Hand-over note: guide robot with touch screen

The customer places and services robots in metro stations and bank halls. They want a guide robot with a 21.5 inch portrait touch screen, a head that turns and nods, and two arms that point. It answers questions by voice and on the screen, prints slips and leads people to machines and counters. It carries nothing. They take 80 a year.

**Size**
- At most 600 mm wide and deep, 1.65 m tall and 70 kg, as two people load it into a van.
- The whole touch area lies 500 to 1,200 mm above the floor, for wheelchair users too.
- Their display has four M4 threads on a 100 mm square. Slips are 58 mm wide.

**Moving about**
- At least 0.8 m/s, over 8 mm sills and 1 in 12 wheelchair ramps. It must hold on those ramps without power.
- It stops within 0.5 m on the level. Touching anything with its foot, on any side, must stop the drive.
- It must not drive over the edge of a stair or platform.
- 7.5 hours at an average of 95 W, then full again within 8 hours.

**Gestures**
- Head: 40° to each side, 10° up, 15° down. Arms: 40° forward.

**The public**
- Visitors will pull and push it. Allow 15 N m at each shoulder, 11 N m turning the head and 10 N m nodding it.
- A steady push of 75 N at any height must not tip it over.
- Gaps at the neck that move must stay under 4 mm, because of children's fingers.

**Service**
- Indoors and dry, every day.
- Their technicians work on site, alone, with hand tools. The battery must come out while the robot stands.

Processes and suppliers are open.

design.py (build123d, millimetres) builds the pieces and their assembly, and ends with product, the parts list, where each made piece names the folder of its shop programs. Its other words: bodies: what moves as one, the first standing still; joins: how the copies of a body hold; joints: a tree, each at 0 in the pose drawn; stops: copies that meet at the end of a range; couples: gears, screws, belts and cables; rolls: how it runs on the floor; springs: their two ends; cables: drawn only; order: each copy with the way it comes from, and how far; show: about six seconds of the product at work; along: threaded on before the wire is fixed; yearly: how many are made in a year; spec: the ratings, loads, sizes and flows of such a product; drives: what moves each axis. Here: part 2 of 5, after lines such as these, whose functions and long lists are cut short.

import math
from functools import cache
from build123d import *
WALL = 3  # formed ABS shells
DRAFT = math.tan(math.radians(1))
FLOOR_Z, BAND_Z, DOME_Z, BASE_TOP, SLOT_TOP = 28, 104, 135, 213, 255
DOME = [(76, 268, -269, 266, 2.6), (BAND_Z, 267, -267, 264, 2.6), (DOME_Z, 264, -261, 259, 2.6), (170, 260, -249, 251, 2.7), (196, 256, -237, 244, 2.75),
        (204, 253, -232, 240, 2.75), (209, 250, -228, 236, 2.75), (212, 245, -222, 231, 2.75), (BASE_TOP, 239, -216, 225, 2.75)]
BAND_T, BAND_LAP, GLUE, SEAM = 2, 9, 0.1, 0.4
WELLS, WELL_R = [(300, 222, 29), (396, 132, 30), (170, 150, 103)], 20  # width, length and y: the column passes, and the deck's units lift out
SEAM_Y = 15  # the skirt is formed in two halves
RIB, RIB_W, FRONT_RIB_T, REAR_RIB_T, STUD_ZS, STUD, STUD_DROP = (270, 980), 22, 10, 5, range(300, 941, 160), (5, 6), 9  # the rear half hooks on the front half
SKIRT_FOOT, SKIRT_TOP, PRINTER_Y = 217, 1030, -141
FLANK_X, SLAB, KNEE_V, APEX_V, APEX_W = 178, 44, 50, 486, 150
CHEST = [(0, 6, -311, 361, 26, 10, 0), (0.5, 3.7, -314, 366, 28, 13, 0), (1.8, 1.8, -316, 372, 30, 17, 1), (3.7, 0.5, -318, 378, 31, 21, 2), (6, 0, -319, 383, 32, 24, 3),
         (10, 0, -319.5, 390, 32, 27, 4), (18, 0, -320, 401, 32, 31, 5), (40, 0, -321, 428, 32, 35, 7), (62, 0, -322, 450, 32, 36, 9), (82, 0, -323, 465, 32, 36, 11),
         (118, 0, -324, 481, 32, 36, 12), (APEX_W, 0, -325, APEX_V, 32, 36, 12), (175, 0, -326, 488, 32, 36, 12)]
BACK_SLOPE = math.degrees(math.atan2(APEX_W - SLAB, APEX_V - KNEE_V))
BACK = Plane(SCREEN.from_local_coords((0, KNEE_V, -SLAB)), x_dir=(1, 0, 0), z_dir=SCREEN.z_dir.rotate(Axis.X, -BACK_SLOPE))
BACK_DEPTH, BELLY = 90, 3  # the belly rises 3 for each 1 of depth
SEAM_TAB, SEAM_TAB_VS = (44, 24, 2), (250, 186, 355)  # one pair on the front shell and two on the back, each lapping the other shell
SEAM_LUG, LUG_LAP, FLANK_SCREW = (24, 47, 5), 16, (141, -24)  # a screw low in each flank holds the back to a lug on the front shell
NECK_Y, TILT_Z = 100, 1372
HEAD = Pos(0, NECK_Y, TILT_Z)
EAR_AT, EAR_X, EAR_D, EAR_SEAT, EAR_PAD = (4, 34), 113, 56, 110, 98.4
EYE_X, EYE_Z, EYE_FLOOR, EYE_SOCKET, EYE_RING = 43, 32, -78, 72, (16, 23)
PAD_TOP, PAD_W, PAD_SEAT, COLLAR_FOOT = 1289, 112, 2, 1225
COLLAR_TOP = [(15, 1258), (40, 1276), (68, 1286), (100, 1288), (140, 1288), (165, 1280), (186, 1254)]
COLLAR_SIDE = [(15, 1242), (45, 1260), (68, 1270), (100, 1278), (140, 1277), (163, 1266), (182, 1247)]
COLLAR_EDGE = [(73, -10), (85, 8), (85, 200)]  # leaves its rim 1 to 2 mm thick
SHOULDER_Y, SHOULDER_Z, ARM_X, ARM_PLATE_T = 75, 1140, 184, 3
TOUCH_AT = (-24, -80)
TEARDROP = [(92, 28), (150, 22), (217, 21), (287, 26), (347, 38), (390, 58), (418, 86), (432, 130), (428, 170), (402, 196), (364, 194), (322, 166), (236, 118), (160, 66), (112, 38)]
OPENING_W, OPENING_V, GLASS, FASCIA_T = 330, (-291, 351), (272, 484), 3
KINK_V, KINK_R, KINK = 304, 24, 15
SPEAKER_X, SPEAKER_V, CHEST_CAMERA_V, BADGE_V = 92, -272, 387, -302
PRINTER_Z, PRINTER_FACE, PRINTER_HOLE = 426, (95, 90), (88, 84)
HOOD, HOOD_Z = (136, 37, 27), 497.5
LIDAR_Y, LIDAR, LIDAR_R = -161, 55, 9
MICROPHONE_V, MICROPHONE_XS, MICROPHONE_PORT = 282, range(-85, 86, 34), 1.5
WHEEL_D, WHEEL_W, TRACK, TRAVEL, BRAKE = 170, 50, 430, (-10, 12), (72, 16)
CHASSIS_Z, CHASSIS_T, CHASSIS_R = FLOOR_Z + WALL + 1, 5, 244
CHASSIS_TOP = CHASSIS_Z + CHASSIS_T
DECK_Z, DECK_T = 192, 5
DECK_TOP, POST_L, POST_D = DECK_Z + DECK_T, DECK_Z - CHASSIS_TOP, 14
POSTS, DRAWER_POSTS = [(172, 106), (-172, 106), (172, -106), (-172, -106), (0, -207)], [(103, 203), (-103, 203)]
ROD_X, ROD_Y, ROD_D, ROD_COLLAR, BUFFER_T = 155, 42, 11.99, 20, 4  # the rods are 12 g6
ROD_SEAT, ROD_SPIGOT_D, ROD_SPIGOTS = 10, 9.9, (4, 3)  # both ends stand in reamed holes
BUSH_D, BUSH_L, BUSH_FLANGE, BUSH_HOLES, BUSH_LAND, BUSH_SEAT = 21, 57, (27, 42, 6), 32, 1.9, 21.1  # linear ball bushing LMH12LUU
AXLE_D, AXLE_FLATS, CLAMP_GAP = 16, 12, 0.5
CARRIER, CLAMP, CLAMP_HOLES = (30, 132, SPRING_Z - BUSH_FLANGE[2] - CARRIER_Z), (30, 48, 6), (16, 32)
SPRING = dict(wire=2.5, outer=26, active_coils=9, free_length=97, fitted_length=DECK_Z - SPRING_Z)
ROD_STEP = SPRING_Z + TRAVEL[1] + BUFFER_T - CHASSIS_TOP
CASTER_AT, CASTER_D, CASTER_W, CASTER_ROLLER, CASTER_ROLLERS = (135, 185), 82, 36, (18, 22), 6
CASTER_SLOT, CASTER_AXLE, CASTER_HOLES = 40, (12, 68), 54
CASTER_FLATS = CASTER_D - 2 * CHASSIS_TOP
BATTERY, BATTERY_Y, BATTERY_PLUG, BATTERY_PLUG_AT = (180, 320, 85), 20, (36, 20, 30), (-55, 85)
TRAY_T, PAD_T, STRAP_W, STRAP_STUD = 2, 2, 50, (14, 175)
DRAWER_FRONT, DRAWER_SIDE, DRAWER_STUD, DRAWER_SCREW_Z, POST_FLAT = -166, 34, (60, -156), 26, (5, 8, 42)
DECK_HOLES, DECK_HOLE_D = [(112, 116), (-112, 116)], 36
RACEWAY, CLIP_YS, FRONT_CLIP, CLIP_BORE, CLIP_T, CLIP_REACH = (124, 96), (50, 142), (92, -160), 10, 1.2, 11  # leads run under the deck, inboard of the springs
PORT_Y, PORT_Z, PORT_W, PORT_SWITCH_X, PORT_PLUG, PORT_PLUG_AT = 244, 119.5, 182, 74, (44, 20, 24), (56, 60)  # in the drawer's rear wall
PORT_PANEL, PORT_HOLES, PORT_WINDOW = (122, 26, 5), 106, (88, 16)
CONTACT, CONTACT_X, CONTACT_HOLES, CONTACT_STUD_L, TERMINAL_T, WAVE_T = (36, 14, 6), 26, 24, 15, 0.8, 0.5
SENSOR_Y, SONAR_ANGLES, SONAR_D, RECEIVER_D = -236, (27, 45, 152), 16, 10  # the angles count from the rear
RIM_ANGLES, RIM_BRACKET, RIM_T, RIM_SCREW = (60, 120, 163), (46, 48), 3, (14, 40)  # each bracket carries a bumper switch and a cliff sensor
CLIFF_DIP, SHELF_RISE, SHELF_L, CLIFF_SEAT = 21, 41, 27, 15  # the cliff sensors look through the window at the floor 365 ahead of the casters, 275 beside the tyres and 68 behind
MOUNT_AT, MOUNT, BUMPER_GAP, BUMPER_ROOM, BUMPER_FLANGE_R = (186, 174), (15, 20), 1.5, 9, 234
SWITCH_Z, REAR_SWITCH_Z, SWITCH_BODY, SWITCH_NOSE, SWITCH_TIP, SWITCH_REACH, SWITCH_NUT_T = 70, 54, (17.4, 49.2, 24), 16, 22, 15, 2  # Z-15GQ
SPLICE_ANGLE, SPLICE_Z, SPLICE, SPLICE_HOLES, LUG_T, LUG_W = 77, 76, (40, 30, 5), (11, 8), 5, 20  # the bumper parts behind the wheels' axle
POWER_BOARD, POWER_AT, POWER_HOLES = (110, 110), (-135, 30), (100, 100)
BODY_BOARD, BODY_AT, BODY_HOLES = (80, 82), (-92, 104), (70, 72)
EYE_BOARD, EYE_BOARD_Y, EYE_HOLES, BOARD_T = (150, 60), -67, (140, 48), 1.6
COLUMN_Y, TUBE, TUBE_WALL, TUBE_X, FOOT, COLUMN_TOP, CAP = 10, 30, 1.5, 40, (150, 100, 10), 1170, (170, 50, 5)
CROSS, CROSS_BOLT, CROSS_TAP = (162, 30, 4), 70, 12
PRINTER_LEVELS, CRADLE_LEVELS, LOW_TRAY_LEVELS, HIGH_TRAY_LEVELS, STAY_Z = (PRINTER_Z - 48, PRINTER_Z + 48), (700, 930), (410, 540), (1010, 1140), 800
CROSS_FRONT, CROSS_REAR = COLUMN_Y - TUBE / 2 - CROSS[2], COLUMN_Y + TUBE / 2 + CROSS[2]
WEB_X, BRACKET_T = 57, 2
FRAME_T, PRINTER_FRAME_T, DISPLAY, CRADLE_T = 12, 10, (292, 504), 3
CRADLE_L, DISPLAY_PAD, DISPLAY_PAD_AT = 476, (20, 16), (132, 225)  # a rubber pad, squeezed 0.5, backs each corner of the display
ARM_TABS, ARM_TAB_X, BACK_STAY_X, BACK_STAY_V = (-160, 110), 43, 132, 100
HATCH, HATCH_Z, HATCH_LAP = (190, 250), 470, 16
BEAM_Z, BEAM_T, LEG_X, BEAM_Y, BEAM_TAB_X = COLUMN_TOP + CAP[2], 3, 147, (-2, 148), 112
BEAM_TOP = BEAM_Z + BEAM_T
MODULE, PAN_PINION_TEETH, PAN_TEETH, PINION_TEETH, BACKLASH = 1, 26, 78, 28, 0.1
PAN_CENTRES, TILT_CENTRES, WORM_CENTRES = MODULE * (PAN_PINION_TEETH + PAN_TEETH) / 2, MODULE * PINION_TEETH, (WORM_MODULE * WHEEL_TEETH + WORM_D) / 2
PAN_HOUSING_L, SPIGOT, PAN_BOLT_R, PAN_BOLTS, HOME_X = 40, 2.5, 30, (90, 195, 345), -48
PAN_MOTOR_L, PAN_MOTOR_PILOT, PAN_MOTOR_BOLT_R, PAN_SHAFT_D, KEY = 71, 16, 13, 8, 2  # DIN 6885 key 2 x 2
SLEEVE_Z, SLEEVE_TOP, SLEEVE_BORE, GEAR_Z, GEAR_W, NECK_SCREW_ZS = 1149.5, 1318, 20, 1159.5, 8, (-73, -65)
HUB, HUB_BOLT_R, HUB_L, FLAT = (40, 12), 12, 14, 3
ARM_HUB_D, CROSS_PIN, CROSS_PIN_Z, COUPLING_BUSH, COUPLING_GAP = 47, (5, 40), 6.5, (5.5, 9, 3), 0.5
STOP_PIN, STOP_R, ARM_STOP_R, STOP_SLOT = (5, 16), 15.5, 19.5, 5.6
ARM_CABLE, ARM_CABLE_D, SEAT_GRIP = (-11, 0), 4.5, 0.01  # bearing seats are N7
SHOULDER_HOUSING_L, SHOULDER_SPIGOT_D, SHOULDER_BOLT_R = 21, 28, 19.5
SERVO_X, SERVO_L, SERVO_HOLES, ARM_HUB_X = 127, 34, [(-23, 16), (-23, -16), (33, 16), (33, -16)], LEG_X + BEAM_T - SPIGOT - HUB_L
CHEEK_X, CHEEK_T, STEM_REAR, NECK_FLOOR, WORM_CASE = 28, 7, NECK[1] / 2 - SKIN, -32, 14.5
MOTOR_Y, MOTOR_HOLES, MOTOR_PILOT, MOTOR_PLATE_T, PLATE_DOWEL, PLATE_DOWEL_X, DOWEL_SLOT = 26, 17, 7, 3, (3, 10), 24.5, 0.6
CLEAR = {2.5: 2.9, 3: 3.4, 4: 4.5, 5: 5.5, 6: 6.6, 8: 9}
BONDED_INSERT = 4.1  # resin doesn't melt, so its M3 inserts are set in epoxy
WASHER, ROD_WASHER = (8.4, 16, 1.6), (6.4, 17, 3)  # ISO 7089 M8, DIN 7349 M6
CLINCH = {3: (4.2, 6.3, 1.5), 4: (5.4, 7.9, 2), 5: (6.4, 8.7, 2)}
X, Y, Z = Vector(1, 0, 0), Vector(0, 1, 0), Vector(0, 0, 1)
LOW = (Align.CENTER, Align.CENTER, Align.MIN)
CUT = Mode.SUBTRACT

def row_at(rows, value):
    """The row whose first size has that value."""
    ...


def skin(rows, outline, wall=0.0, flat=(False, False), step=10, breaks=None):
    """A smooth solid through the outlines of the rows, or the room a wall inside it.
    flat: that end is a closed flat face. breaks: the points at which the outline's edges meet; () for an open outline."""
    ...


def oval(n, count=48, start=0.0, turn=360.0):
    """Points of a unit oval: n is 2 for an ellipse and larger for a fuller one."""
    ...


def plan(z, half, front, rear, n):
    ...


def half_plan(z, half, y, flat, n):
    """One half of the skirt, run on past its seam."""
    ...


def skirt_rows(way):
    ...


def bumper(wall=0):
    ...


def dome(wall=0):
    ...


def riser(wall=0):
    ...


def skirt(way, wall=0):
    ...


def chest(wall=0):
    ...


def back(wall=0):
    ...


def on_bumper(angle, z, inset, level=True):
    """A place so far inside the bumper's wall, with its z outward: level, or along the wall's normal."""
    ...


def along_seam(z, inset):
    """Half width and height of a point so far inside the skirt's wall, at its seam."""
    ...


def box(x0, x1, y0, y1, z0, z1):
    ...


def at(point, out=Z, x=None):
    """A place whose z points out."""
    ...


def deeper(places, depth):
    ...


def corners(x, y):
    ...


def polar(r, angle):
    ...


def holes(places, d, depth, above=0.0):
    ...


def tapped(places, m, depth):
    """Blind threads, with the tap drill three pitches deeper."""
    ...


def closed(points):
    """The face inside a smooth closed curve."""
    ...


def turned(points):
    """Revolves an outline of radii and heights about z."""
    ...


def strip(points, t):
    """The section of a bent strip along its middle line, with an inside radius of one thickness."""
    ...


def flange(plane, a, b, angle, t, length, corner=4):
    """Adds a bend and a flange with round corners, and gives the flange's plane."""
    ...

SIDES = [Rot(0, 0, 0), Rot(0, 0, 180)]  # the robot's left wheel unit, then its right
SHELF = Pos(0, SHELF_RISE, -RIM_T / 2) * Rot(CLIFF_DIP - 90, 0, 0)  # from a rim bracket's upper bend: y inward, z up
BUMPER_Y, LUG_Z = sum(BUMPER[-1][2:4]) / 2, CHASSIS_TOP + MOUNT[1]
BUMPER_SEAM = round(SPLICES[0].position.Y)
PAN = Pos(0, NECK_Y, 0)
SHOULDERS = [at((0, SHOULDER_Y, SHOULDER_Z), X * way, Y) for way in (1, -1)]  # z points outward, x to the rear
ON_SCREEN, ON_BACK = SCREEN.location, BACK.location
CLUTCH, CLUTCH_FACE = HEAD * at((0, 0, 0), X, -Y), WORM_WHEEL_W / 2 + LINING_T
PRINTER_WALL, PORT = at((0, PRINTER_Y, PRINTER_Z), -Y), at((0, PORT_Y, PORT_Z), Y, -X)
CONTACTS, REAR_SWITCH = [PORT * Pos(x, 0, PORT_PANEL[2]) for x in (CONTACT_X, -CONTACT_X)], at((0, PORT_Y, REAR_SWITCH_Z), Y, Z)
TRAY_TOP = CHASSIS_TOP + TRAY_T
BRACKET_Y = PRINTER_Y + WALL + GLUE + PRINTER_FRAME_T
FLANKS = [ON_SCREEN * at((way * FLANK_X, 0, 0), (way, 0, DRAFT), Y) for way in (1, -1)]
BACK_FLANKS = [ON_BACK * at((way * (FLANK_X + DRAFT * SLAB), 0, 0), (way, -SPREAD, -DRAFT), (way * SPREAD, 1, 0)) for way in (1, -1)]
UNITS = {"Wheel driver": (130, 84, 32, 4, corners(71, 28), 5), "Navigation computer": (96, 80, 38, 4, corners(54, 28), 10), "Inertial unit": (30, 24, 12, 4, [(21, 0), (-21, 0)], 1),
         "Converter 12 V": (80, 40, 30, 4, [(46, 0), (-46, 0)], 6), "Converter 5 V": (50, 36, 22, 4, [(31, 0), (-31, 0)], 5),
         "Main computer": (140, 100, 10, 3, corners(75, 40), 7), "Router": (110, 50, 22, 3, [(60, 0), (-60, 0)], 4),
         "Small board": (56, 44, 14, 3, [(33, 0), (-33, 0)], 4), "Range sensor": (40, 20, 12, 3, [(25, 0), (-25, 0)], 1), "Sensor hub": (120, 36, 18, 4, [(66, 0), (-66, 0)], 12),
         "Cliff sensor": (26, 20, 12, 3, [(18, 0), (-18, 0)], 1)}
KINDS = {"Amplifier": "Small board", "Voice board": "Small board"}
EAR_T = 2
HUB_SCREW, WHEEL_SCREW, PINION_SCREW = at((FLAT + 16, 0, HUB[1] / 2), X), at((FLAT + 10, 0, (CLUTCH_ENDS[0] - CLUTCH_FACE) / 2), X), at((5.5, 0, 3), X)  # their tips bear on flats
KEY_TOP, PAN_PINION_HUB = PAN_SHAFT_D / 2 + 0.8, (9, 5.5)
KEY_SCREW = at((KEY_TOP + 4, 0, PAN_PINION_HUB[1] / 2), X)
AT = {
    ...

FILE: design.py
    "Servo standoff": [s * at((y, z, LEG_X), -Z) for s in SHOULDERS for y, z in SERVO_HOLES],
    "Servo screw": [s * at((y, z, SERVO_X - SERVO_L), -Z) for s in SHOULDERS for y, z in SERVO_HOLES],
    "Shoulder hub": [s * Pos(0, 0, ARM_HUB_X) for s in SHOULDERS],
    "Arm shaft": [s * Pos(0, 0, ARM_X) for s in SHOULDERS],
    "Arm screw": [s * at((*polar(13.5, a), ARM_X), -Z) for s in SHOULDERS for a in (0, 120, 240)],
    "Cable bush": [s * Pos(*ARM_CABLE, ARM_X) for s in SHOULDERS],
    "Arm light guide": [at((x, SHOULDER_Y, SHOULDER_Z), X, Y) for x in (ARM_X, -ARM_X - ARM_PLATE_T)],
    "Touch pad": [at((way * (ARM_X + ARM_PLATE_T + 5), SHOULDER_Y + TOUCH_AT[0], SHOULDER_Z + TOUCH_AT[1]), X * way, Z) for way in (1, -1)],
    "Arm light strip": [at((way * (ARM_X + ARM_PLATE_T), SHOULDER_Y - 52, SHOULDER_Z - 50), X * way, (0, 0.5, 0.866)) for way in (1, -1)],
    **{name: [left * Pos(0, 0, GLUE), right * Pos(0, 0, 1 + GLUE) * Rot(180, 0, 0)] for name, (left, right) in (("Shoulder insert", FLANKS), ("Rear shoulder insert", BACK_FLANKS))},
}


def unit_screws(*names):
    return [place * Pos(x, y, EAR_T) for name in names for place in AT[name] for x, y in UNITS[KINDS.get(name, name)][4]]


def sockets(kind):
    """The row of sockets on a unit's +y side."""
    length, width, height, _, _, count = UNITS[kind]
    return [Pos((k - (count - 1) / 2) * length / (count + 0.5), width / 2, height / 2) for k in range(count)]


AT["Deck unit screw"] = unit_screws("Wheel driver", "Navigation computer", "Inertial unit", "Converter 12 V", "Converter 5 V")
AT["Low tray screw"] = unit_screws("Router", "Amplifier", "Voice board")
AT["Computer screw"], AT["Range sensor screw"] = unit_screws("Main computer"), unit_screws("Range sensor")
AT["Sensor hub screw"], AT["Cliff sensor screw"] = unit_screws("Sensor hub"), unit_screws("Cliff sensor")
AT["Board screw"] = deeper(AT["Board standoff"], -10 - BOARD_T)
AT["Speaker screw"] = [s * Pos(x, 0, 2) for s in AT["Speaker"] for x in (29, -29)]
AT["Microphone screw"] = [AT["Microphone array"][0] * Pos(x, 0, 2) for x in (102, -102)]
AT["Fan screw"] = [fan * Pos(d, d, 10) for fan in AT["Fan"] for d in (16, -16)]
AT["Tilt motor shaft"] = [AT["Tilt motor"][0] * Rot(0, 0, 180 / PINION_TEETH)]
AT["Pan pinion"] = [AT["Pan motor"][0] * Pos(0, 0, BEAM_TOP - GEAR_Z - GEAR_W - PAN_PINION_HUB[1])]
AT["Pinion"] = [AT["Tilt motor shaft"][0] * Pos(0, 0, 5.5), AT["Worm"][0] * Pos(0, 0, MOTOR_Y + 5.5)]
AT["Pinion set screw"] = [AT["Pan pinion"][0] * KEY_SCREW, *(pinion * PINION_SCREW for pinion in AT["Pinion"])]
AT["Pan motor screw"] = [AT["Pan motor"][0] * Pos(*polar(PAN_MOTOR_BOLT_R, 45 + 90 * k), BEAM_T) for k in range(4)]
AT["Motor screw"] = [AT["Tilt motor"][0] * Pos(x, 0, MOTOR_PLATE_T) for x in (MOTOR_HOLES / 2, -MOTOR_HOLES / 2)]
AT["Hub set screw"] = [hub * HUB_SCREW for hub in AT["Tilt hub"]]
AT["Wheel set screw"] = [CLUTCH * WHEEL_SCREW]
AT["Cross pin"] = [at((way * (ARM_HUB_X + CROSS_PIN_Z), SHOULDER_Y, SHOULDER_Z - CROSS_PIN[1] / 2)) for way in (1, -1)]
AT["Column screw"] = deeper(AT["Column washer"], -WASHER[2])
AT["Hub stop pin"] = [hub * Pos(-r, 0) for name, r in (("Shoulder hub", ARM_STOP_R), ("Tilt hub", STOP_R)) for hub in AT[name]]
HUB_HOLES = [Pos(*polar(HUB_BOLT_R, 45 + 90 * k)) for k in range(4)]
AT["Coupling bush"] = [hub * p for hub in AT["Shoulder hub"] for p in HUB_HOLES]
AT["Horn screw"] = deeper(AT["Coupling bush"], COUPLING_GAP)
AT["Tilt hub screw"] = [hub * p * at((0, 0, -2), -Z) for hub in AT["Tilt hub"] for p in HUB_HOLES]
AT["Shoulder housing screw"] = [h * Pos(*polar(SHOULDER_BOLT_R, a), 4) for h in AT["Shoulder housing"] for a in (0, 120, 240)]
FLIP = Rot(180, 0, 0)
AT["Clinch nut M5"] = [p * FLIP for p in deeper(AT["Front mount screw"], CROSS[2] + BRACKET_T)]
AT["Cradle nut"] = [p * FLIP for name, t in (("Cradle arm screw", BRACKET_T), ("Screen back screw", WALL), ("Back stay screw", BRACKET_T)) for p in deeper(AT[name], t + CRADLE_T)]
AT["Shell nut"] = [p * FLIP for p in (*deeper(AT["Rear skirt screw"], WALL + BRACKET_T), *deeper(AT["Torso back screw"][2:], WALL + BRACKET_T),
                                      *deeper(AT["Torso back screw"][:2], WALL + BEAM_T))]
AT["Port panel nut"] = [p * FLIP for p in deeper(AT["Port panel screw"], PORT_PANEL[2] + TRAY_T)]
AT["Strap nut"], AT["Bumper screw"] = deeper(AT["Strap stud"], -2 * TRAY_T), deeper(AT["Splice insert"], -WALL - 0.5)
AT["Ring terminal"] = deeper(AT["Contact stud"], -CONTACT_STUD_L)
AT["Terminal washer"] = deeper(AT["Ring terminal"], -TERMINAL_T)
AT["Terminal screw"] = deeper(AT["Terminal washer"], -WAVE_T)
AT["Cable clip screw"] = [clip * at((CLIP_REACH, 0, CLIP_BORE / 2 - CLIP_T), -Z) for clip in AT["Cable clip"]]
AT["Tray nut"] = [p * FLIP for name in ("Low tray screw", "Computer screw", "Range sensor screw") for p in deeper(AT[name], EAR_T + BRACKET_T)]
AT["Head frame nut"] = [p * FLIP for p in deeper(AT["Head back screw"], 6)]
AT["Frame insert"] = [*deeper(AT["Cradle screw"], CRADLE_T), *deeper(AT["Printer frame screw"], BRACKET_T), *AT["Seam stud"]]
AT["Hatch insert"] = deeper(AT["Hatch screw"], WALL + 0.2)
AT["Lug insert"] = [lug * Pos(0, FLANK_SCREW[1]) for lug in AT["Seam lug"]]
AT["Flank screw"] = deeper(AT["Lug insert"], -WALL - 0.2)
AT["Hood insert"] = deeper(AT["Hood screw"], PRINTER_FRAME_T + WALL + 2 * GLUE)
AT["Visor insert"] = deeper(AT["Visor screw"], 2)
AT["Ear insert"] = deeper(AT["Ear screw"], EAR_SEAT - EAR_PAD)
AT["Motor plate insert"] = deeper(AT["Motor plate screw"], MOTOR_PLATE_T)
AT["Arm insert"] = deeper(AT["Arm screw"], ARM_PLATE_T)
for _name, _place in {
    "Chassis plate": Pos(0, 0, CHASSIS_Z), "Deck plate": Pos(0, 0, DECK_Z), "Battery tray": Pos(0, 0, CHASSIS_TOP),
    **dict.fromkeys(("Battery", "Battery strap"), Pos(0, BATTERY_Y, TRAY_TOP)), "Battery pad": Pos(0, BATTERY_Y, TRAY_TOP + BATTERY[2]),
    "Sensor bracket": Pos(0, SENSOR_Y, CHASSIS_TOP), "Lidar": Pos(0, LIDAR_Y, DECK_Z), "Lidar mount": Pos(0, LIDAR_Y, DECK_Z - 3),
    "Power board": Pos(*POWER_AT, DECK_TOP + 10), "Body board": Pos(*BODY_AT, BEAM_TOP + 10), "Column foot": Pos(0, COLUMN_Y, DECK_TOP), "Column cap": Pos(0, COLUMN_Y + 7, COLUMN_TOP),
    **dict.fromkeys(("Bumper ring", "Bumper back", "Sensor window", "Base shell", "Skirt front", "Skirt rear", "Hatch"), Pos(0, 0, 0)), "Skirt floor": Pos(0, 0, SLOT_TOP),
    "Printer": PRINTER_WALL, "Printer frame": PRINTER_WALL * Pos(0, 0, -WALL - GLUE - PRINTER_FRAME_T),
    "Printer clamp": Pos(0, BRACKET_Y + BRACKET_T, PRINTER_Z), **dict.fromkeys(("Camera hood", "Obstacle camera"), Pos(0, PRINTER_Y - GLUE, HOOD_Z)),
    "Low tray": at((0, CROSS_REAR, sum(LOW_TRAY_LEVELS) / 2), Y, -X), "High tray": at((0, CROSS_REAR, sum(HIGH_TRAY_LEVELS) / 2), Y, -X), "Skirt stay": Pos(0, CROSS_REAR, STAY_Z),
    **dict.fromkeys(("Torso front", "Fascia", "Touch display", "Screen cradle"), ON_SCREEN), "Bezel frame": ON_SCREEN * Pos(0, 0, -WALL - FRAME_T),
    "Screen back": ON_SCREEN * Pos(0, 0, -SLAB - WALL), "Badge": ON_SCREEN * Pos(0, BADGE_V, 0.1), "Chest camera": ON_SCREEN * Pos(0, CHEST_CAMERA_V, -7), "Torso back": ON_BACK,
    "Left cradle arm": Pos(WEB_X, CROSS_FRONT, CRADLE_LEVELS[0]), "Right cradle arm": Pos(-WEB_X, CROSS_FRONT, CRADLE_LEVELS[0]),
    "Shoulder beam": Pos(0, 0, BEAM_Z), "Pan housing": PAN * Pos(0, 0, BEAM_TOP), "Pan sleeve": PAN * Pos(0, 0, SLEEVE_Z), "Pan gear": PAN * Pos(0, 0, GEAR_Z),
    "Home switch": PAN * Pos(HOME_X, 0, BEAM_Z), **dict.fromkeys(("Collar", "Collar back", "Collar pad"), PAN * Pos(0, 0, PAD_TOP)),
    **dict.fromkeys(("Neck bracket", "Neck cover", "Left head frame", "Right head frame", "Visor", "Head back", "Head cheeks"), HEAD), "Tilt pin": CLUTCH,
    "Motor plate": HEAD * at((0, MOTOR_Y, WORM_CENTRES), Y, -X), **dict.fromkeys(("Tilt encoder", "Encoder rotor"), HEAD * at((CHEEK_T - CHEEK_X, 0, 0), X)),
    "Eye board": HEAD * at((0, EYE_BOARD_Y, EYE_Z), -Y),
    "Left arm": at((ARM_X + ARM_PLATE_T, SHOULDER_Y, SHOULDER_Z), X, Y), "Right arm": at((-ARM_X - ARM_PLATE_T, SHOULDER_Y, SHOULDER_Z), X, Y),
}.items():
    AT[_name] = [_place]


def within(piece, *names):
    """The places of those copies, in the coordinates of a piece."""
    return [AT[piece][0].inverse() * place for name in names for place in (AT[name] if isinstance(name, str) else name)]


# ================================================================ base
def make_chassis_plate():
    inboard = ROD_X + CARRIER[0] / 2 - 1
    with BuildPart() as part:
        with BuildSketch():
            add(closed(plan(0, CHASSIS_R, -CHASSIS_R, CHASSIS_R, 2.6)))
            with Locations(SIDES):
                with Locations((inboard, 0)):
                    RectangleRounded(100, WHEEL_D + 6, 8, align=(Align.MIN, Align.CENTER), mode=CUT)
                with Locations((ROD_X + 10, 0)):
                    RectangleRounded(CLAMP[0] + 30, CLAMP[1] + 4, 6, mode=CUT)
            with Locations(*corners(CASTER_AT[0], CASTER_AT[1] + 10)):
                RectangleRounded(CASTER_SLOT, CASTER_D + 28, 4, mode=CUT)
        extrude(amount=CHASSIS_T)
        holes(within("Chassis plate", "Chassis screw"), CLEAR[6], 10)
        holes(within("Chassis plate", "Guide rod"), ROD_SEAT, 10)
        holes(within("Chassis plate", "Caster screw"), 5, 15)
        holes(within("Chassis plate", "Rim bracket screw", "Bumper mount", "Drawer stud", "Sensor bracket screw"), 4, 15)
    return part.part


CASTER_AXLE_OUT = [(CASTER_AXLE[0] / 2 - 0.5, -CASTER_AXLE[1] / 2), (CASTER_AXLE[0] / 2, 0.5 - CASTER_AXLE[1] / 2),
                   (CASTER_AXLE[0] / 2, CASTER_AXLE[1] / 2 - 0.5), (CASTER_AXLE[0] / 2 - 0.5, CASTER_AXLE[1] / 2)]
CASTER_SEAT = CASTER_SLOT - 0.4


def make_caster_axle():
    """Its flats lie on the chassis, and its round middle drops into the slot."""
    d, length = CASTER_AXLE
    with BuildPart() as part:
        turned([(0, -length / 2), *CASTER_AXLE_OUT, (0, length / 2)])
        with Locations(*((x, 0, z) for x, z in corners((CASTER_FLATS + d) / 2, (CASTER_SEAT + length) / 2))):
            Box(d, d, length, mode=CUT)
        holes(within("Caster axle", AT["Caster screw"][:2]), CLEAR[5], d)
    return part.part


BUSH_THREAD = 10


def make_wheel_carrier():
    with BuildPart() as part:
        with BuildSketch():
            RectangleRounded(*CARRIER[:2], 8)
            with Locations((0, ROD_Y), (0, -ROD_Y)):
                Circle(BUSH_SEAT / 2, mode=CUT)
        extrude(amount=CARRIER[2])
        Box(40, AXLE_D + 0.2, AXLE_FLATS - CLAMP_GAP, align=LOW, mode=CUT)
        with Locations((0, ROD_Y, CARRIER[2] - 0.4), (0, -ROD_Y, CARRIER[2] - 0.4)):
            Cone(BUSH_SEAT / 2, BUSH_SEAT / 2 + 0.4, 0.4, align=LOW, mode=CUT)
        tapped([at((x, y, 0), -Z) for x, y in corners(CLAMP_HOLES[0] / 2, CLAMP_HOLES[1] / 2)], 5, 12)
        tapped(deeper(within("Wheel carrier", AT["Guide bush screw"][:4]), BUSH_LAND), 4, BUSH_THREAD)
    return part.part


def make_axle_clamp():
    with BuildPart() as part:
        with BuildSketch():
            RectangleRounded(*CLAMP[:2], 4)
            with GridLocations(*CLAMP_HOLES, 2, 2):
                Circle(CLEAR[5] / 2, mode=CUT)
        extrude(amount=CLAMP[2])
    return part.part


# Turned outlines: radius and height, from the lower end to the upper.
ROD_FOOT, ROD_TOP, ROD_FREE = -ROD_SPIGOTS[0], POST_L + ROD_SPIGOTS[1], 0.5
ROD_OUT = [(ROD_SPIGOT_D / 2 - 0.5, ROD_FOOT), (ROD_SPIGOT_D / 2, ROD_FOOT + 0.5), (ROD_SPIGOT_D / 2, ROD_FREE), (ROD_D / 2 - 0.5, ROD_FREE), (ROD_D / 2, ROD_FREE + 0.5),
           (ROD_D / 2, ROD_STEP), (ROD_COLLAR / 2, ROD_STEP), (ROD_COLLAR / 2, POST_L), (ROD_SPIGOT_D / 2, POST_L), (ROD_SPIGOT_D / 2, ROD_TOP - 0.5), (ROD_SPIGOT_D / 2 - 0.5, ROD_TOP)]
POST_OUT = [(POST_D / 2 - 0.5, 0), (POST_D / 2, 0.5), (POST_D / 2, POST_L - 0.5), (POST_D / 2 - 0.5, POST_L)]
POST_THREAD = 14


def make_guide_rod():
    """It hangs from the deck; its lower end is only located in the chassis, so the two rods of a wheel stay parallel."""
    with BuildPart() as part:
        turned([(0, ROD_FOOT), *ROD_OUT, (0, ROD_TOP)])
        tapped([Pos(0, 0, ROD_TOP)], 6, POST_THREAD + 1)
    return part.part


def make_deck_post():
    with BuildPart() as part:
        turned([(0, 0), *POST_OUT, (0, POST_L)])
        tapped([Pos(0, 0, POST_L), FLIP], 6, POST_THREAD)
    return part.part


def make_drawer_post():
    with BuildPart() as part:
        add(make_deck_post())
        add(box(POST_FLAT[0], POST_D, -POST_D, POST_D, *POST_FLAT[1:]), mode=CUT)
        holes([at((POST_FLAT[0], 0, DRAWER_SCREW_Z), X)], 5, POST_D)
    return part.part


def make_wheel_spring():
    return ring(SPRING["outer"] - 2 * SPRING["wire"], SPRING["outer"], SPRING["fitted_length"])


def make_buffer_washer():
    return ring(ROD_D - 0.25, ROD_COLLAR, BUFFER_T)


SWITCH_HOLE, SOCKET_HOLE, ROCKER_HOLE = 12.5, 12.2, (19.4, 12.9)


def make_battery_tray():
    """A drawer on the chassis. Its rear wall fills the gap in the sensor window, and carries the ports."""
    t, half = TRAY_T, BATTERY[0] / 2 - 1
    front, ear, rear = BATTERY_Y - BATTERY[1] / 2 + 5, DRAWER_POSTS[0][1] + POST_FLAT[0] - t, PORT_Y - 2 * t
    with BuildPart() as part:
        with BuildSketch() as floor:
            with Locations((0, DRAWER_FRONT)):
                Rectangle(2 * half, rear - DRAWER_FRONT, align=(Align.CENTER, Align.MIN))
            fillet(floor.vertices().group_by(Axis.Y)[0], 10)
            with Locations(within("Battery tray", "Drawer stud")):
                with Locations((0, -4)):
                    SlotCenterToCenter(12, STUD[0] + 0.6, rotation=90, mode=CUT)
                Polygon((0, 0), (-8, -11), (8, -11), align=None, mode=CUT)  # leads the stud in
        extrude(amount=t)
        for way in (1, -1):
            ends = [(way * half, front), (way * half, ear)][::way]
            side, x = flange(Plane.XY, *ends, 90, t, DRAWER_SIDE, 0), (ear - front) * (way < 0)
            flange(side, *[(x, DRAWER_SIDE), (x, 8)][::way], -90, t, DRAWER_POSTS[0][0] - half - 3 * t + 8)
        flange(Plane.XY, (half, rear), (-half, rear), 90, t, DOME_Z - 1 - CHASSIS_TOP - 2 * t)
        holes(deeper(within("Battery tray", "Strap stud"), -t), 4, t)
        holes(within("Battery tray", "Battery tray screw"), CLEAR[5], t)
        holes(within("Battery tray", "Port plug screw"), CLEAR[3], t)
        holes(within("Battery tray", "Port panel nut"), CLINCH[4][0], t)
        holes(within("Battery tray", "Charging socket"), SOCKET_HOLE, t)
        holes(within("Battery tray", [REAR_SWITCH]), SWITCH_HOLE, t)
        with BuildSketch(Plane(within("Battery tray", [PORT])[0])):
            RectangleRounded(*PORT_WINDOW, 4)
            with Locations((PORT_SWITCH_X, 0)):
                Rectangle(*ROCKER_HOLE)
        extrude(amount=-t, mode=CUT)
    return part.part


def make_battery_strap():
    leg, top, end = BATTERY[1] / 2 + 2, BATTERY[2] + PAD_T + TRAY_T / 2, STRAP_STUD[1] + 8
    with BuildPart() as part:
        extrude(Plane.YZ * strip([(-end, TRAY_T / 2), (-leg, TRAY_T / 2), (-leg, top), (leg, top), (leg, TRAY_T / 2), (end, TRAY_T / 2)], TRAY_T), STRAP_W / 2, both=True)
        fillet([e for e in part.edges().filter_by(Axis.Z) if abs(e.center().Y) > STRAP_STUD[1]], 4)
        holes(within("Battery strap", "Strap nut"), CLEAR[4], 3)
    return part.part


def make_battery_pad():
    with BuildPart() as part:  # 3 mm foam, drawn before the strap squeezes it
        with BuildSketch():
            RectangleRounded(STRAP_W - 2, BATTERY[1] - 20, 4)
        extrude(amount=PAD_T + 1)
    return part.part


def make_deck_plate():
    with BuildPart() as part:
        with BuildSketch():
            add(closed(plan(0, 238, -222, 228, 2.7)))
            with Locations((0, LIDAR_Y)):
                RectangleRounded(LIDAR + 3, LIDAR + 3, 4, mode=CUT)
            with Locations(*DECK_HOLES):
                Circle(DECK_HOLE_D / 2, mode=CUT)
        extrude(amount=DECK_T)
        holes(within("Deck plate", AT["Deck screw"][4:]), CLEAR[6], 10)
        holes(within("Deck plate", "Rod washer"), ROD_SEAT, 10)
        holes(within("Deck plate", "Column washer"), CLEAR[8], 10)
        holes(within("Deck plate", "Deck unit screw", "Shell standoff", "Lidar mount screw", "Sensor hub screw", "Cable clip screw"), 4, 12)
        holes(within("Deck plate", AT["Board standoff"][:4]), 3, 10)
    return part.part


def make_lidar_mount():
    with BuildPart() as part:
        with BuildSketch():
            RectangleRounded(96, 58, 6)
        extrude(amount=3)
        holes(within("Lidar mount", "Lidar screw"), CLEAR[3], 5)
        holes(within("Lidar mount", "Lidar mount screw"), CLEAR[4], 5)
    return part.part


def make_sensor_bracket():
    t = BRACKET_T
    with BuildPart() as part:
        extrude(Plane.YZ * strip([(22, t / 2), (t / 2, t / 2), (t / 2, PORT_Z - CHASSIS_TOP + 12)], t), 32, both=True)
        fillet([*part.edges().filter_by(Axis.Y).group_by(Axis.Z)[-1], *part.edges().filter_by(Axis.Z).group_by(Axis.Y)[-1]], 4)
        holes(within("Sensor bracket", "Sensor bracket screw"), CLEAR[4], 5)
        holes(within("Sensor bracket", "Range sensor screw"), CLINCH[3][0], 8)
    return part.part


def make_rim_bracket():
    t, floor = RIM_T, CHASSIS_TOP + RIM_T / 2 - SWITCH_Z
    end = (SHELF * Pos(0, SHELF_L)).position
    with BuildPart() as part:
        extrude(Plane.YZ * strip([(floor, -RIM_BRACKET[1]), (floor, -t / 2), (SHELF_RISE, -t / 2), (end.Y, end.Z)], t), RIM_BRACKET[0] / 2, both=True)
        fillet(part.edges().filter_by(Axis.Y).group_by(Axis.Z)[0], 4)
        holes([Pos(0, 0)], SWITCH_HOLE, t)
        holes(within("Rim bracket", AT["Rim bracket screw"][:2]), CLEAR[4], t)
        holes(within("Rim bracket", AT["Cliff sensor screw"][:2]), 3, EAR_T + t)
    return part.part


def make_port_panel():
    """Insulates the dock contacts. Their studs pass through it untouched, so it lies in no joint that carries current."""
    with BuildPart() as part:
        with BuildSketch():
            RectangleRounded(*PORT_PANEL[:2], 4)
        extrude(amount=PORT_PANEL[2])
        holes(within("Port panel", "Port panel screw"), CLEAR[4], 6)
        holes(within("Port panel", "Contact screw"), CLEAR[3], 6)
        holes(within("Port panel", "Charging contact"), 9, 6)
        holes(within("Port panel", "Dock receiver"), RECEIVER_D, 6)
    return part.part

def make_charging_contact():
    with BuildPart() as part:
        with BuildSketch():
            SlotOverall(*CONTACT[:2])
            Circle(2, mode=CUT)
        extrude(amount=CONTACT[2])
        holes(within("Charging contact", AT["Contact screw"][:2]), 3, 12)
    return part.part


def bumper_opening():
    """It leaves the bumper's stroke free round the wheels."""
    with BuildSketch() as opening:
        add(closed(plan(0, BUMPER_FLANGE_R, -BUMPER_FLANGE_R, BUMPER_FLANGE_R, 2.6)))
        RectangleRounded(TRACK + WHEEL_W + 2 * BUMPER_ROOM, WHEEL_D - 4, 10)
        with Locations(*corners(*CASTER_AT)):
            RectangleRounded(CASTER_W + 2 * BUMPER_ROOM, CASTER_D + 2 * BUMPER_ROOM - 2, CASTER_ROLLER[0] / 2 + BUMPER_ROOM)
    return opening.sketch


def bumper_part(front, rear):
    with BuildPart() as part:
        add(bumper() & box(-300, 300, front, rear, 0, BAND_Z))
        add(bumper(WALL), mode=CUT)
        extrude(bumper_opening(), 40, mode=CUT)
        if front > 0:
            holes(AT["Bumper screw"], CLEAR[3], 5, 1)
    return part.part


def make_bumper_ring():
    return bumper_part(-300, BUMPER_SEAM)


def make_bumper_back():
    return bumper_part(BUMPER_SEAM + SEAM, 300)


def make_bumper_lug():
    """Bonded to the bumper's wall. Its slot slides over the stud of a rubber mount, and the screws at the splices keep it there."""
    wall = [within("Bumper lug", [on_bumper(angle, LUG_Z, 2 * GLUE)])[0].position for angle in range(39, 52, 3)]
    with BuildPart() as part:
        with BuildSketch():
            with BuildLine():
                Spline(*wall)
                Polyline(wall[-1], (LUG_W / 2, -LUG_W / 2), (-LUG_W / 2, -LUG_W / 2), (-LUG_W / 2, LUG_W), wall[0])
            make_face()
            with Locations((0, -LUG_W / 2)):
                SlotCenterToCenter(LUG_W, STUD[0] + 0.2, rotation=90, mode=CUT)
            Polygon((0, -3), (-6, -LUG_W / 2 - 1), (6, -LUG_W / 2 - 1), align=None, mode=CUT)
        extrude(amount=LUG_T, dir=Z)
    return part.part


def make_bumper_splice():
    with BuildPart() as part:
        with BuildSketch():
            RectangleRounded(*SPLICE[:2], 5)
        extrude(amount=-SPLICE[2])
        holes(within("Bumper splice", AT["Splice insert"][:2]), 4, SPLICE[2])
    return part.part


BAND = (BAND_Z + 2, DOME_Z + BAND_LAP)  # the bumper passes under it


def band(wall=0):
    """The dome's inside from below the sensor window to above it."""
    return skin([row_at(DOME, z) for z in (BAND[0] - 16, BAND_Z, 120, DOME_Z, BAND[1] + 6)], plan, WALL + GLUE + wall, step=20)


def make_sensor_window():
    with BuildPart() as part:
        add(band() & box(-300, 300, -300, 300, *BAND))
        add(band(BAND_T), mode=CUT)
        add(box(-PORT_W / 2 - 1, PORT_W / 2 + 1, 0, 300, 0, 200), mode=CUT)
        holes(AT["Ultrasonic sensor"], SONAR_D, 5, 1)
    return part.part


def well():
    with BuildSketch() as opening:
        for width, length, y in WELLS:
            with Locations((0, y)):
                RectangleRounded(width, length, WELL_R)
    return opening.sketch


def lidar_opening():
    with BuildSketch() as opening:
        with Locations((0, LIDAR_Y)):
            RectangleRounded(LIDAR + 2, LIDAR + 2, LIDAR_R + 1)
    return opening.sketch


def make_base_shell():
    with BuildPart() as part:
        add([dome() & box(-300, 300, -300, 300, DOME_Z, 300), riser()])
        add(dome(WALL) + riser(WALL), mode=CUT)
        extrude(well(), 300, mode=CUT)
        extrude(lidar_opening(), 300, mode=CUT)
        holes(AT["Skirt floor screw"], CLEAR[4], 8)
    return part.part


# ================================================================ column and skirt
def make_column_foot():
    with BuildPart() as part:
        with BuildSketch():
            RectangleRounded(*FOOT[:2], 8)
            with Locations((TUBE_X, 0), (-TUBE_X, 0)):
                Circle(5, mode=CUT)  # vents the welded tubes
        extrude(amount=FOOT[2])
        holes(within("Column foot", "Column screw"), 8, 20)
    return part.part


TUBE_L, TUBE_R = COLUMN_TOP - DECK_TOP - FOOT[2], 3


def make_column_tube():
    with BuildPart() as part:
        with BuildSketch():
            RectangleRounded(TUBE, TUBE, TUBE_R)
            RectangleRounded(TUBE - 2 * TUBE_WALL, TUBE - 2 * TUBE_WALL, TUBE_R - TUBE_WALL, mode=CUT)
        extrude(amount=TUBE_L)
    return part.part


def make_cross_plate():
    with BuildPart() as part:
        with BuildSketch():
            RectangleRounded(*CROSS[:2], 4)
            for x, d in ((CROSS_BOLT, CLEAR[5]), (CROSS_TAP, 4)):
                with Locations((x, 0), (-x, 0)):
                    Circle(d / 2, mode=CUT)
        extrude(amount=CROSS[2])
    return part.part


def make_column_cap():
    with BuildPart() as part:
        with BuildSketch():
            RectangleRounded(*CAP[:2], 5)
        extrude(amount=CAP[2])
        holes(within("Column cap", "Beam screw"), 5, 12)
    return part.part


def tab_under(place, t):
    """A point of the middle line, and the direction, of a tab that lies under a shell's screw: both as y and z."""
    plane = Plane(place * Pos(0, 0, -WALL - t / 2 - 0.05))
    return Vector(plane.origin.Y, plane.origin.Z), Vector(-plane.z_dir.Z, plane.z_dir.Y).normalized()


def make_skirt_floor():
    """Roofs the lidar slot, clamps the base shell and centres the skirt."""
    t, gap = BRACKET_T, WALL + 0.8
    point, way = tab_under(within("Skirt floor", "Rear skirt screw")[0], t)
    angle = math.degrees(math.atan2(way.Y, way.X))
    corner, setback = point - way * ((point.Y - t / 2) / way.Y), 1.5 * t * math.tan(math.radians(angle / 2))
    front, rear = ([(p.X, p.Y) for p in half_plan(z, half - gap, y - side * (gap + (side < 0)), flat, n)]
                   for side in (-1, 1) for z, half, y, flat, n in [row_at(skirt_rows(side), SLOT_TOP + t)])
    with BuildPart() as part:
        with BuildSketch():
            with BuildLine():
                Spline(*front[2:-2])
                Spline(*rear[2:-2])
            make_face()
            add(well(), mode=CUT)
            with Locations((0, corner.X - setback)):
                Rectangle(66, 30, align=(Align.CENTER, Align.MIN), mode=CUT)
            with Locations((31.5, corner.X - setback), (-31.5, corner.X - setback)):
                Rectangle(3, 6, mode=CUT)
        extrude(amount=t)
        flange(Plane.XY, (30, corner.X - setback), (-30, corner.X - setback), angle, t, (point - corner).length - setback + 9)
        holes(within("Skirt floor", "Skirt floor screw"), CLEAR[4], 5)
        holes(within("Skirt floor", AT["Rear skirt screw"][:2]), CLINCH[4][0], 8)
    return part.part


def make_skirt_stay():
    t = BRACKET_T
    point, way = tab_under(within("Skirt stay", "Rear skirt screw")[2], t)
    with BuildPart() as part:
        extrude(Plane.YZ * strip([(t / 2, -10), (t / 2, 20), point - way * ((point.Y - 20) / way.Y), point + way * 9], t), 26, both=True)
        holes(within("Skirt stay", AT["Rear mount screw"][-2:]), CLEAR[4], 4)
        holes(within("Skirt stay", AT["Rear skirt screw"][2:]), CLINCH[4][0], 8)
    return part.part


def skirt_front_openings():
    """As seen from the front: the printer's window, and the notch for the screen's arms."""
    with BuildSketch() as openings:
        with Locations((0, PRINTER_Z)):
            RectangleRounded(*PRINTER_HOLE, 3)
        with Locations((0, 630)):
            RectangleRounded(172, 420, 12, align=(Align.CENTER, Align.MIN))
    return openings.sketch


HOOD_CABLE = [at((0, BRACKET_Y, HOOD_Z), Y)]


def make_skirt_front():
    with BuildPart() as part:
        add(skirt(-1) & box(-300, 300, -300, SEAM_Y, SLOT_TOP, SKIRT_TOP))
        add(skirt(-1, WALL), mode=CUT)
        extrude(Plane.XZ.offset(-SEAM_Y - 1) * skirt_front_openings(), 300, mode=CUT)
        holes(AT["Hood screw"], CLEAR[3], 20)
        holes(HOOD_CABLE, 8, 20)
    return part.part


def seam_rib(gap):
    """The face of a rib that is bonded inside the skirt, along its seam."""
    with BuildSketch() as rib:
        with BuildLine():
            outer, inner = (Spline(*(along_seam(z, inset) for z in range(RIB[0], RIB[1] + 1, 10))) for inset in (gap, RIB_W))
            Line(outer @ 0, inner @ 0)
            Line(outer @ 1, inner @ 1)
        make_face()
    return rib.sketch


def make_front_seam_rib():
    with BuildPart() as part:
        extrude(seam_rib(0.45), FRONT_RIB_T, dir=Z)
        holes(within("Front seam rib", AT["Seam stud"][:len(STUD_ZS)]), 5, FRONT_RIB_T)
    return part.part


def make_rear_seam_rib():
    """Its keyholes drop over the studs of the front half."""
    with BuildPart() as part:
        with BuildSketch():
            add(seam_rib(0.25))
            with Locations(*(along_seam(z, RIB_W / 2) - Y * STUD_DROP for z in STUD_ZS)):
                Circle(5, mode=CUT)
                with Locations((0, STUD_DROP / 2 + 1)):
                    SlotCenterToCenter(STUD_DROP, STUD[0] + 0.4, rotation=90, mode=CUT)
        extrude(amount=REAR_RIB_T, dir=Z)
    return part.part


def hatch_outline(inset=0):
    with BuildSketch() as outline:
        with Locations((0, HATCH_Z)):
            RectangleRounded(HATCH[0] - 2 * inset, HATCH[1] - 2 * inset, 30 - inset)
    return outline.sketch


def vents(middle, length, count):
    with BuildSketch() as slots:
        with Locations(middle), GridLocations(0, 14, 1, count):
            SlotOverall(length, 7)
    return slots.sketch


HATCH_VENTS, BACK_VENTS = ((0, HATCH_Z), 110, 8), ((0, 343), 84, 5)


def make_skirt_rear():
    with BuildPart() as part:
        add(skirt(1) & box(-300, 300, SEAM_Y + SEAM, 300, SKIRT_FOOT, SKIRT_TOP))
        add(skirt(1, WALL), mode=CUT)
        extrude(Plane.XZ * hatch_outline(HATCH_LAP), -300, mode=CUT)
        holes(AT["Rear skirt screw"], CLEAR[4], 5, 1)
        holes(AT["Hatch insert"], 4, 5, 1)
    return part.part


def make_hatch():
    with BuildPart() as part:
        extrude(Plane.XZ.offset(-60) * hatch_outline(), -240)
        add(skirt(1, -WALL - 0.2), mode=Mode.INTERSECT)
        add(skirt(1, -0.2), mode=CUT)
        extrude(Plane.XZ * vents(*HATCH_VENTS), -300, mode=CUT)
        holes(AT["Hatch screw"], CLEAR[3], 5, 1)
    return part.part


def make_printer_frame():
    """Bonded behind the skirt; its inserts take the printer bracket."""
    with BuildPart() as part:
        with BuildSketch():
            with Locations((0, 7)):
                RectangleRounded(116, 142, 5)
            RectangleRounded(*PRINTER_HOLE, 3, mode=CUT)
        extrude(amount=PRINTER_FRAME_T)
        holes(within("Printer frame", "Printer frame screw"), 5, 20)
        holes(within("Printer frame", "Hood screw"), CLEAR[3], 20)
        holes(within("Printer frame", HOOD_CABLE), 8, 20)
    return part.part


def make_printer_bracket():
    t, height, inner = BRACKET_T, 62, 26
    with BuildPart() as part:
        with BuildSketch():
            with Locations((inner, 0)):
                Rectangle(WEB_X - t - inner, 2 * height, align=(Align.MIN, Align.CENTER))
            RectangleRounded(*PRINTER_HOLE, 3, mode=CUT)
        extrude(amount=t)
        length = CROSS_FRONT - BRACKET_Y - 4 * t
        web = flange(Plane.XY, (WEB_X - t, -height), (WEB_X - t, height), 90, t, length, 0)
        flange(web, (2 * height, length), (0, length), -90, t, CROSS[0] / 2 - WEB_X - 2 * t)
        holes([web.location * Pos(height, length / 2, t)], 60, t)
        holes([p for p in within("Printer bracket", "Printer frame screw") if p.position.X > 0], CLEAR[4], 4)
        holes([p for p in within("Printer bracket", AT["Front mount screw"][:4]) if p.position.X > 0], CLINCH[5][0], 8)
    return part.part


def make_printer_clamp():
    t = BRACKET_T
    reach = within("Printer clamp", "Printer clamp screw")[0].position.Y - t / 2
    with BuildPart() as part:
        extrude(strip([(-49, 0), (-49, reach), (49, reach), (49, 0)], t), 12, both=True)
        holes(within("Printer clamp", "Printer clamp screw"), CLEAR[3], 4)
    return part.part


HOOD_EYE, HOOD_OPENING = at((0, -HOOD[1] + 8, -HOOD[2] / 2 + 8), (0, -1, -1)), (14, 10, 4)


def make_camera_hood():
    with BuildPart() as part:
        add(box(-HOOD[0] / 2, HOOD[0] / 2, -HOOD[1], 0, -HOOD[2] / 2, HOOD[2] / 2))
        fillet(part.edges().filter_by(Axis.X).group_by(Axis.Y)[0].sort_by(Axis.Z)[0], 8)
        fillet([e for e in part.edges() if abs(e.center().X) > HOOD[0] / 2 - 1 and e.center().Y < -1], 6)
        add(box(-40.5, 40.5, -HOOD[1] + 5, 1, -HOOD[2] / 2 + 3, HOOD[2] / 2 - 3), mode=CUT)
        with BuildSketch(Plane(HOOD_EYE).offset(-2)):
            RectangleRounded(*HOOD_OPENING)
        extrude(amount=12, mode=CUT)
        holes(within("Camera hood", "Hood insert"), BONDED_INSERT, 9)
        holes([at((way * HOOD[0] / 2, -HOOD[1] + 14, 1), X * way) for way in (1, -1)], 9, 2)  # dimples at its ends
    return part.part


def tray(name, levels, screws):
    height = levels[1] - levels[0] + 24
    with BuildPart() as part:
        with BuildSketch():
            RectangleRounded(176, height, 6)
        extrude(amount=BRACKET_T)
        holes([p for p in within(name, "Rear mount screw") if abs(p.position.Y) < height / 2], CLEAR[4], 4)
        holes(within(name, screws), CLINCH[3][0], 8)
    return part.part


def make_low_tray():
    return tray("Low tray", LOW_TRAY_LEVELS, "Low tray screw")


def make_high_tray():
    return tray("High tray", HIGH_TRAY_LEVELS, "Computer screw")


# ================================================================ torso
RIM = [(-400, -SLAB), (KNEE_V, -SLAB), (APEX_V + 30, -APEX_W - 30 * math.tan(math.radians(BACK_SLOPE)))]  # up the screen, and out of it
ARM_HOLE_D, SLEEVE_HOLE_D, CHEST_CAMERA_D = 32, 40, 12
SLEEVE_WAY, SLEEVE_WAY_DEPTH = 34, 112  # the screen comes off forward, past the pan sleeve
STOP_HOLE, RELEASE_HOLE = 22.5, 12.5  # IEC 60947-5-1 panel holes
ARM_HOLES = [s * Pos(0, 0, ARM_X) for s in SHOULDERS]
SLEEVE_HOLE = [PAN * Pos(0, 0, PAD_TOP)]


def screen_opening(inset=0.0):
    with BuildSketch() as opening:
        with Locations((0, sum(OPENING_V) / 2)):
            Rectangle(OPENING_W - 2 * inset, OPENING_V[1] - OPENING_V[0] - 2 * inset)
        fillet(opening.vertices().group_by(Axis.Y)[0], 16 - inset)
        fillet(opening.vertices().group_by(Axis.Y)[-1], 3)
    return opening.sketch


def make_torso_front():
    with BuildPart() as part:
        extrude(Face(Wire.make_polygon([(-200, v, w) for v, w in (*RIM, (RIM[-1][0], 10), (RIM[0][0], 10))])), 400, dir=X)
        add(chest(), mode=Mode.INTERSECT)
        add(chest(WALL), mode=CUT)
        extrude(screen_opening(), 8, both=True, mode=CUT)
        holes([Pos(0, CHEST_CAMERA_V)], CHEST_CAMERA_D, 25)
        holes(within("Torso front", ARM_HOLES), ARM_HOLE_D, 12)
        holes(within("Torso front", SLEEVE_HOLE), SLEEVE_HOLE_D, 25)
        add(box(-SLEEVE_WAY / 2, SLEEVE_WAY / 2, APEX_V - 30, APEX_V + 30, -2 * APEX_W, -SLEEVE_WAY_DEPTH), mode=CUT)
    return part.part


def make_bezel_frame():
    """Bonded behind the torso front: a rebate for the fascia, and the white walls of the recess above it."""
    with BuildPart() as part:
        with BuildSketch() as frame:
            with Locations((0, 25)):
                Rectangle(2 * (FLANK_X - 6.5), 670)
            fillet(frame.vertices().group_by(Axis.Y)[0], 26)
            fillet(frame.vertices().group_by(Axis.Y)[-1], 10)
            RectangleRounded(DISPLAY[0] + 3, DISPLAY[1] + 3, 4, mode=CUT)
            with Locations((0, OPENING_V[1])):
                RectangleRounded(OPENING_W, OPENING_V[1] - KINK_V + 5, 3, align=(Align.CENTER, Align.MAX), mode=CUT)
            with Locations((SPEAKER_X, SPEAKER_V), (-SPEAKER_X, SPEAKER_V)):
                RectangleRounded(46, 22, 8, mode=CUT)
        extrude(amount=FRAME_T)
        holes(within("Bezel frame", "Cradle screw"), 5, 20)
        holes(within("Bezel frame", "Speaker screw", "Microphone screw"), 2.3, 20)
        holes([Pos(x, MICROPHONE_V, FRAME_T) for x in MICROPHONE_XS], 8, FRAME_T)
    return part.part


def make_fascia():
    """Black acrylic round the display. Its top leans in, and each microphone seals on a port of its own."""
    t, gap, turn = FASCIA_T, 0.4, math.radians(KINK)
    half, lip = OPENING_W / 2 - gap, (OPENING_V[1] - 1.5 - KINK_V - (KINK_R + t) * math.sin(turn)) / math.cos(turn)
    with BuildPart() as part:
        with BuildSketch(Plane.XY.offset(-t)):
            add(screen_opening(gap))
            with Locations((0, KINK_V)):
                Rectangle(400, 100, align=(Align.CENTER, Align.MIN), mode=CUT)
            RectangleRounded(GLASS[0] + 1, GLASS[1] + 1, 1, mode=CUT)
            with Locations(*((way * (SPEAKER_X + d), SPEAKER_V) for way in (1, -1) for d in (10.5, -10.5))), PolarLocations(6.5, 7, 90):
                Circle(1.25, mode=CUT)
            with Locations(*((x, MICROPHONE_V) for x in MICROPHONE_XS)):
                Circle(MICROPHONE_PORT / 2, mode=CUT)
        extrude(amount=t)
        revolve(Face(Wire.make_polygon([(x, KINK_V, z) for x, z in ((half, 0), (-half, 0), (-half, -t), (half, -t))])), Axis((0, KINK_V, -t - KINK_R), -X), KINK)
        with BuildSketch(Plane(Pos(0, KINK_V, -t - KINK_R) * Rot(-KINK, 0, 0) * Pos(0, 0, KINK_R))) as top:
            Rectangle(2 * half, lip, align=(Align.CENTER, Align.MIN))
            fillet(top.vertices().group_by(Axis.Y)[-1], 3)
        extrude(amount=t)
    return part.part


def make_badge():
    with BuildPart() as part:
        with BuildSketch():
            SlotOverall(68, 17)
        extrude(amount=1)
    return part.part


def make_screen_cradle():
    t, web = CRADLE_T, DISPLAY[0] / 2 + 2 + CRADLE_T / 2
    lip, floor = -WALL - FRAME_T - t / 2, -SLAB + t / 2
    with BuildPart() as part:
        extrude(Plane.XZ * strip([(-170, lip), (-web, lip), (-web, floor), (web, floor), (web, lip), (170, lip)], t), CRADLE_L / 2, both=True)
        with BuildSketch(Plane.XY.offset(-SLAB)):
            with Locations((0, -104)):
                SlotOverall(66, 24)  # for the leads of display and speakers
        extrude(amount=t, mode=CUT)
        holes(within("Screen cradle", "Cradle screw", "Display screw"), CLEAR[4], 3)
        holes(within("Screen cradle", "Cradle nut"), CLINCH[4][0], 3)
    return part.part


def cradle_arm(way):
    t, piece = BRACKET_T, "Left cradle arm"
    screen = Plane(within(piece, [ON_SCREEN])[0])

    def front(v, back=0.0):
        p = screen.from_local_coords((0, v, -SLAB - 2 * t - back))
        return p.Y, p.Z
    levels = [z - CRADLE_LEVELS[0] for z in CRADLE_LEVELS]
    tabs = [(front(v + 20), front(v - 20)) for v in reversed(ARM_TABS)]
    outline = [(-2 * t, levels[0] - 15), (-2 * t, levels[0] + 15), (-5 * t, levels[0] + 15), (-5 * t, levels[1] - 15), (-2 * t, levels[1] - 15), (-2 * t, levels[1] + 15),
               (-5 * t, levels[1] + 15), front(ARM_TABS[1] + 20, 6), *tabs[0], front(ARM_TABS[1] - 20, 6), front(ARM_TABS[0] + 20, 6), *tabs[1], front(ARM_TABS[0] - 20, 6),
               (-5 * t, levels[0] - 40), (-5 * t, levels[0] - 15)]
    with BuildPart() as part:
        with BuildSketch(Plane.YZ):
            Polygon(*outline, align=None)
            with Locations((-48, 20)):
                Circle(20, mode=CUT)  # for the display's cables
        extrude(amount=t)
        for z in levels:
            flange(Plane.YZ, (-2 * t, z - 15), (-2 * t, z + 15), 90, t, CROSS[0] / 2 - WEB_X - 2 * t)
        for a, b in tabs:
            flange(Plane.YZ, a, b, -90, t, WEB_X - t - ARM_TAB_X + 8)
        holes(within(piece, AT["Front mount screw"][4::2]), CLINCH[5][0], 8)
        holes(within(piece, AT["Cradle arm screw"][:4]), CLEAR[4], 4)
        if way < 0:
            mirror(about=Plane.YZ, mode=Mode.REPLACE)
    return part.part


def make_left_cradle_arm():
    return cradle_arm(1)


def make_right_cradle_arm():
    return cradle_arm(-1)


def make_screen_back():
    _, _, bottom, _, corner, _, _ = row_at(CHEST, SLAB)
    with BuildPart() as part:
        with BuildSketch() as panel:
            with Locations((0, KNEE_V)):
                Rectangle(2 * (FLANK_X + DRAFT * SLAB), KNEE_V - bottom, align=(Align.CENTER, Align.MAX))
            fillet(panel.vertices().group_by(Axis.Y)[0], corner)
            with Locations((0, -205)):
                RectangleRounded(172, 300, 12, align=(Align.CENTER, Align.MIN), mode=CUT)
        extrude(amount=WALL)
        holes(within("Screen back", "Screen back screw"), CLEAR[4], 5)
    return part.part


def make_back_stay():
    t = BRACKET_T
    point, way = tab_under(within("Back stay", "Torso back screw")[2], t)
    with BuildPart() as part:
        extrude(Plane.YZ * strip([(-18, -t / 2), (18, -t / 2), point - way * ((point.X - 18) / way.X), point + way * math.copysign(9, way.X)], t), 10, both=True)
        holes(within("Back stay", AT["Back stay screw"][:2]), CLEAR[4], 4)
        holes(within("Back stay", AT["Torso back screw"][2:3]), CLINCH[4][0], 8)
    return part.part


def waist_arch():
    """The opening in the torso's back through which the skirt's waist enters."""
    _, half, y, flat, n = row_at(skirt_rows(1), 980)
    start, rise = BACK.from_local_coords((0, 2, 0)), BACK.y_dir * BELLY - BACK.z_dir
    side = [(flat + (half + 1.5 - flat) * u, 2 + BELLY * (SEAM_Y + (y + 4.5 - SEAM_Y) * v - start.Y) / rise.Y) for u, v in oval(n, 8, turn=90)]
    with BuildSketch() as arch:
        with BuildLine():
            for way in (1, -1):
                Spline(*((way * u, v) for u, v in side), tangents=((0, 1), (-way, 0)))
            Line(side[-1], (-side[-1][0], side[-1][1]))
            Polyline(side[0], (side[0][0], -20), (-side[0][0], -20), (-side[0][0], side[0][1]))
        make_face()
    return arch.sketch


def make_torso_back():
    with BuildPart() as part:
        add(back() & box(-300, 300, -100, 600, -200, -SEAM))
        add(back(WALL), mode=CUT)
        for opening in (waist_arch(), vents(*BACK_VENTS)):
            extrude(opening, 100, both=True, mode=CUT)
        holes(within("Torso back", "Torso back screw"), CLEAR[4], 5, 1)
        holes(within("Torso back", "Flank screw"), CLEAR[3], 5, 1)
        holes(within("Torso back", ARM_HOLES), ARM_HOLE_D, 12)
        holes(within("Torso back", "Stop button"), STOP_HOLE, 5, 1)
        holes(within("Torso back", "Release button"), RELEASE_HOLE, 5, 1)
    return part.part


def make_seam_tab():
    with BuildPart() as part:
        with BuildSketch():
            RectangleRounded(*SEAM_TAB[:2], 6)
        extrude(amount=SEAM_TAB[2])
    return part.part


def make_seam_lug():
    with BuildPart() as part:
        with BuildSketch():
            with Locations((0, LUG_LAP)):
                RectangleRounded(*SEAM_LUG[:2], 8, align=(Align.CENTER, Align.MAX))
            with Locations((0, FLANK_SCREW[1])):
                Circle(2, mode=CUT)
        extrude(amount=-SEAM_LUG[2])
    return part.part


SHELL_SEAM = Pos(KNEE_V, -SLAB) * Rot(0, 0, -BACK_SLOPE)  # as seen on the flank


def make_shoulder_insert():
    with BuildPart() as part:  # parted at the seam of the shells, so that each comes off with its share
        with BuildSketch():
            add(closed([(v, -w) for v, w in TEARDROP]))
            with Locations(SHELL_SEAM):
                Rectangle(1200, 200, align=(Align.CENTER, Align.MAX), mode=CUT)
        extrude(amount=1, dir=Z)
        holes(within("Shoulder insert", ARM_HOLES[:1]), ARM_HOLE_D, 8)
    return part.part


def make_rear_shoulder_insert():
    with BuildPart() as part:
        with BuildSketch():
            add(closed([(v, -w) for v, w in TEARDROP]).moved(SHELL_SEAM.inverse()))
            with Locations((0, -SEAM)):
                Rectangle(1200, 200, align=(Align.CENTER, Align.MIN), mode=CUT)
        extrude(amount=1, dir=Z)
        holes(within("Rear shoulder insert", ARM_HOLES[:1]), ARM_HOLE_D, 8)
    return part.part


def collar_band(top, bottom):
    """The collar's middle between two offsets from its crown."""
    with BuildSketch(Plane.YZ) as band:
        with BuildLine():
            upper, lower = (Spline(*((y - NECK_Y, z - PAD_TOP + d) for y, z in COLLAR_TOP[:-1])) for d in (top, bottom))
            Line(upper @ 0, lower @ 0)
            Line(upper @ 1, lower @ 1)
        make_face()
    return band.sketch


def collar_body():
    """The grey cover round the root of the neck, before it is seated on the shells and parted at their seam."""
    def side(x, points):
        points = [Vector(x, y - NECK_Y, z - PAD_TOP) for y, z in ((-16, 1215), *points, (150, 1225), (20, 1200))]
        return Wire([Edge.make_line(*points[:2]), Edge.make_spline(points[1:-2], parameters=list(range(len(points) - 3))),
                     *(Edge.make_line(a, b) for a, b in zip(points[-3:], (*points[-2:], points[0])))])
    edge = Wire.make_polygon([(way * x, y - NECK_Y, 10) for way in (1, -1) for x, y in COLLAR_EDGE[::way]])
    return Solid.make_loft([side(-88, COLLAR_SIDE), side(-61, COLLAR_TOP), side(61, COLLAR_TOP), side(88, COLLAR_SIDE)], True) & Solid.extrude(Face(edge), -Z * 110)


def before_seam(depth):
    """All that lies in front of the shells' seam, and so far behind it."""
    return box(-300, 300, -300, 700, -depth, 300).moved(within("Collar", [ON_BACK])[0])
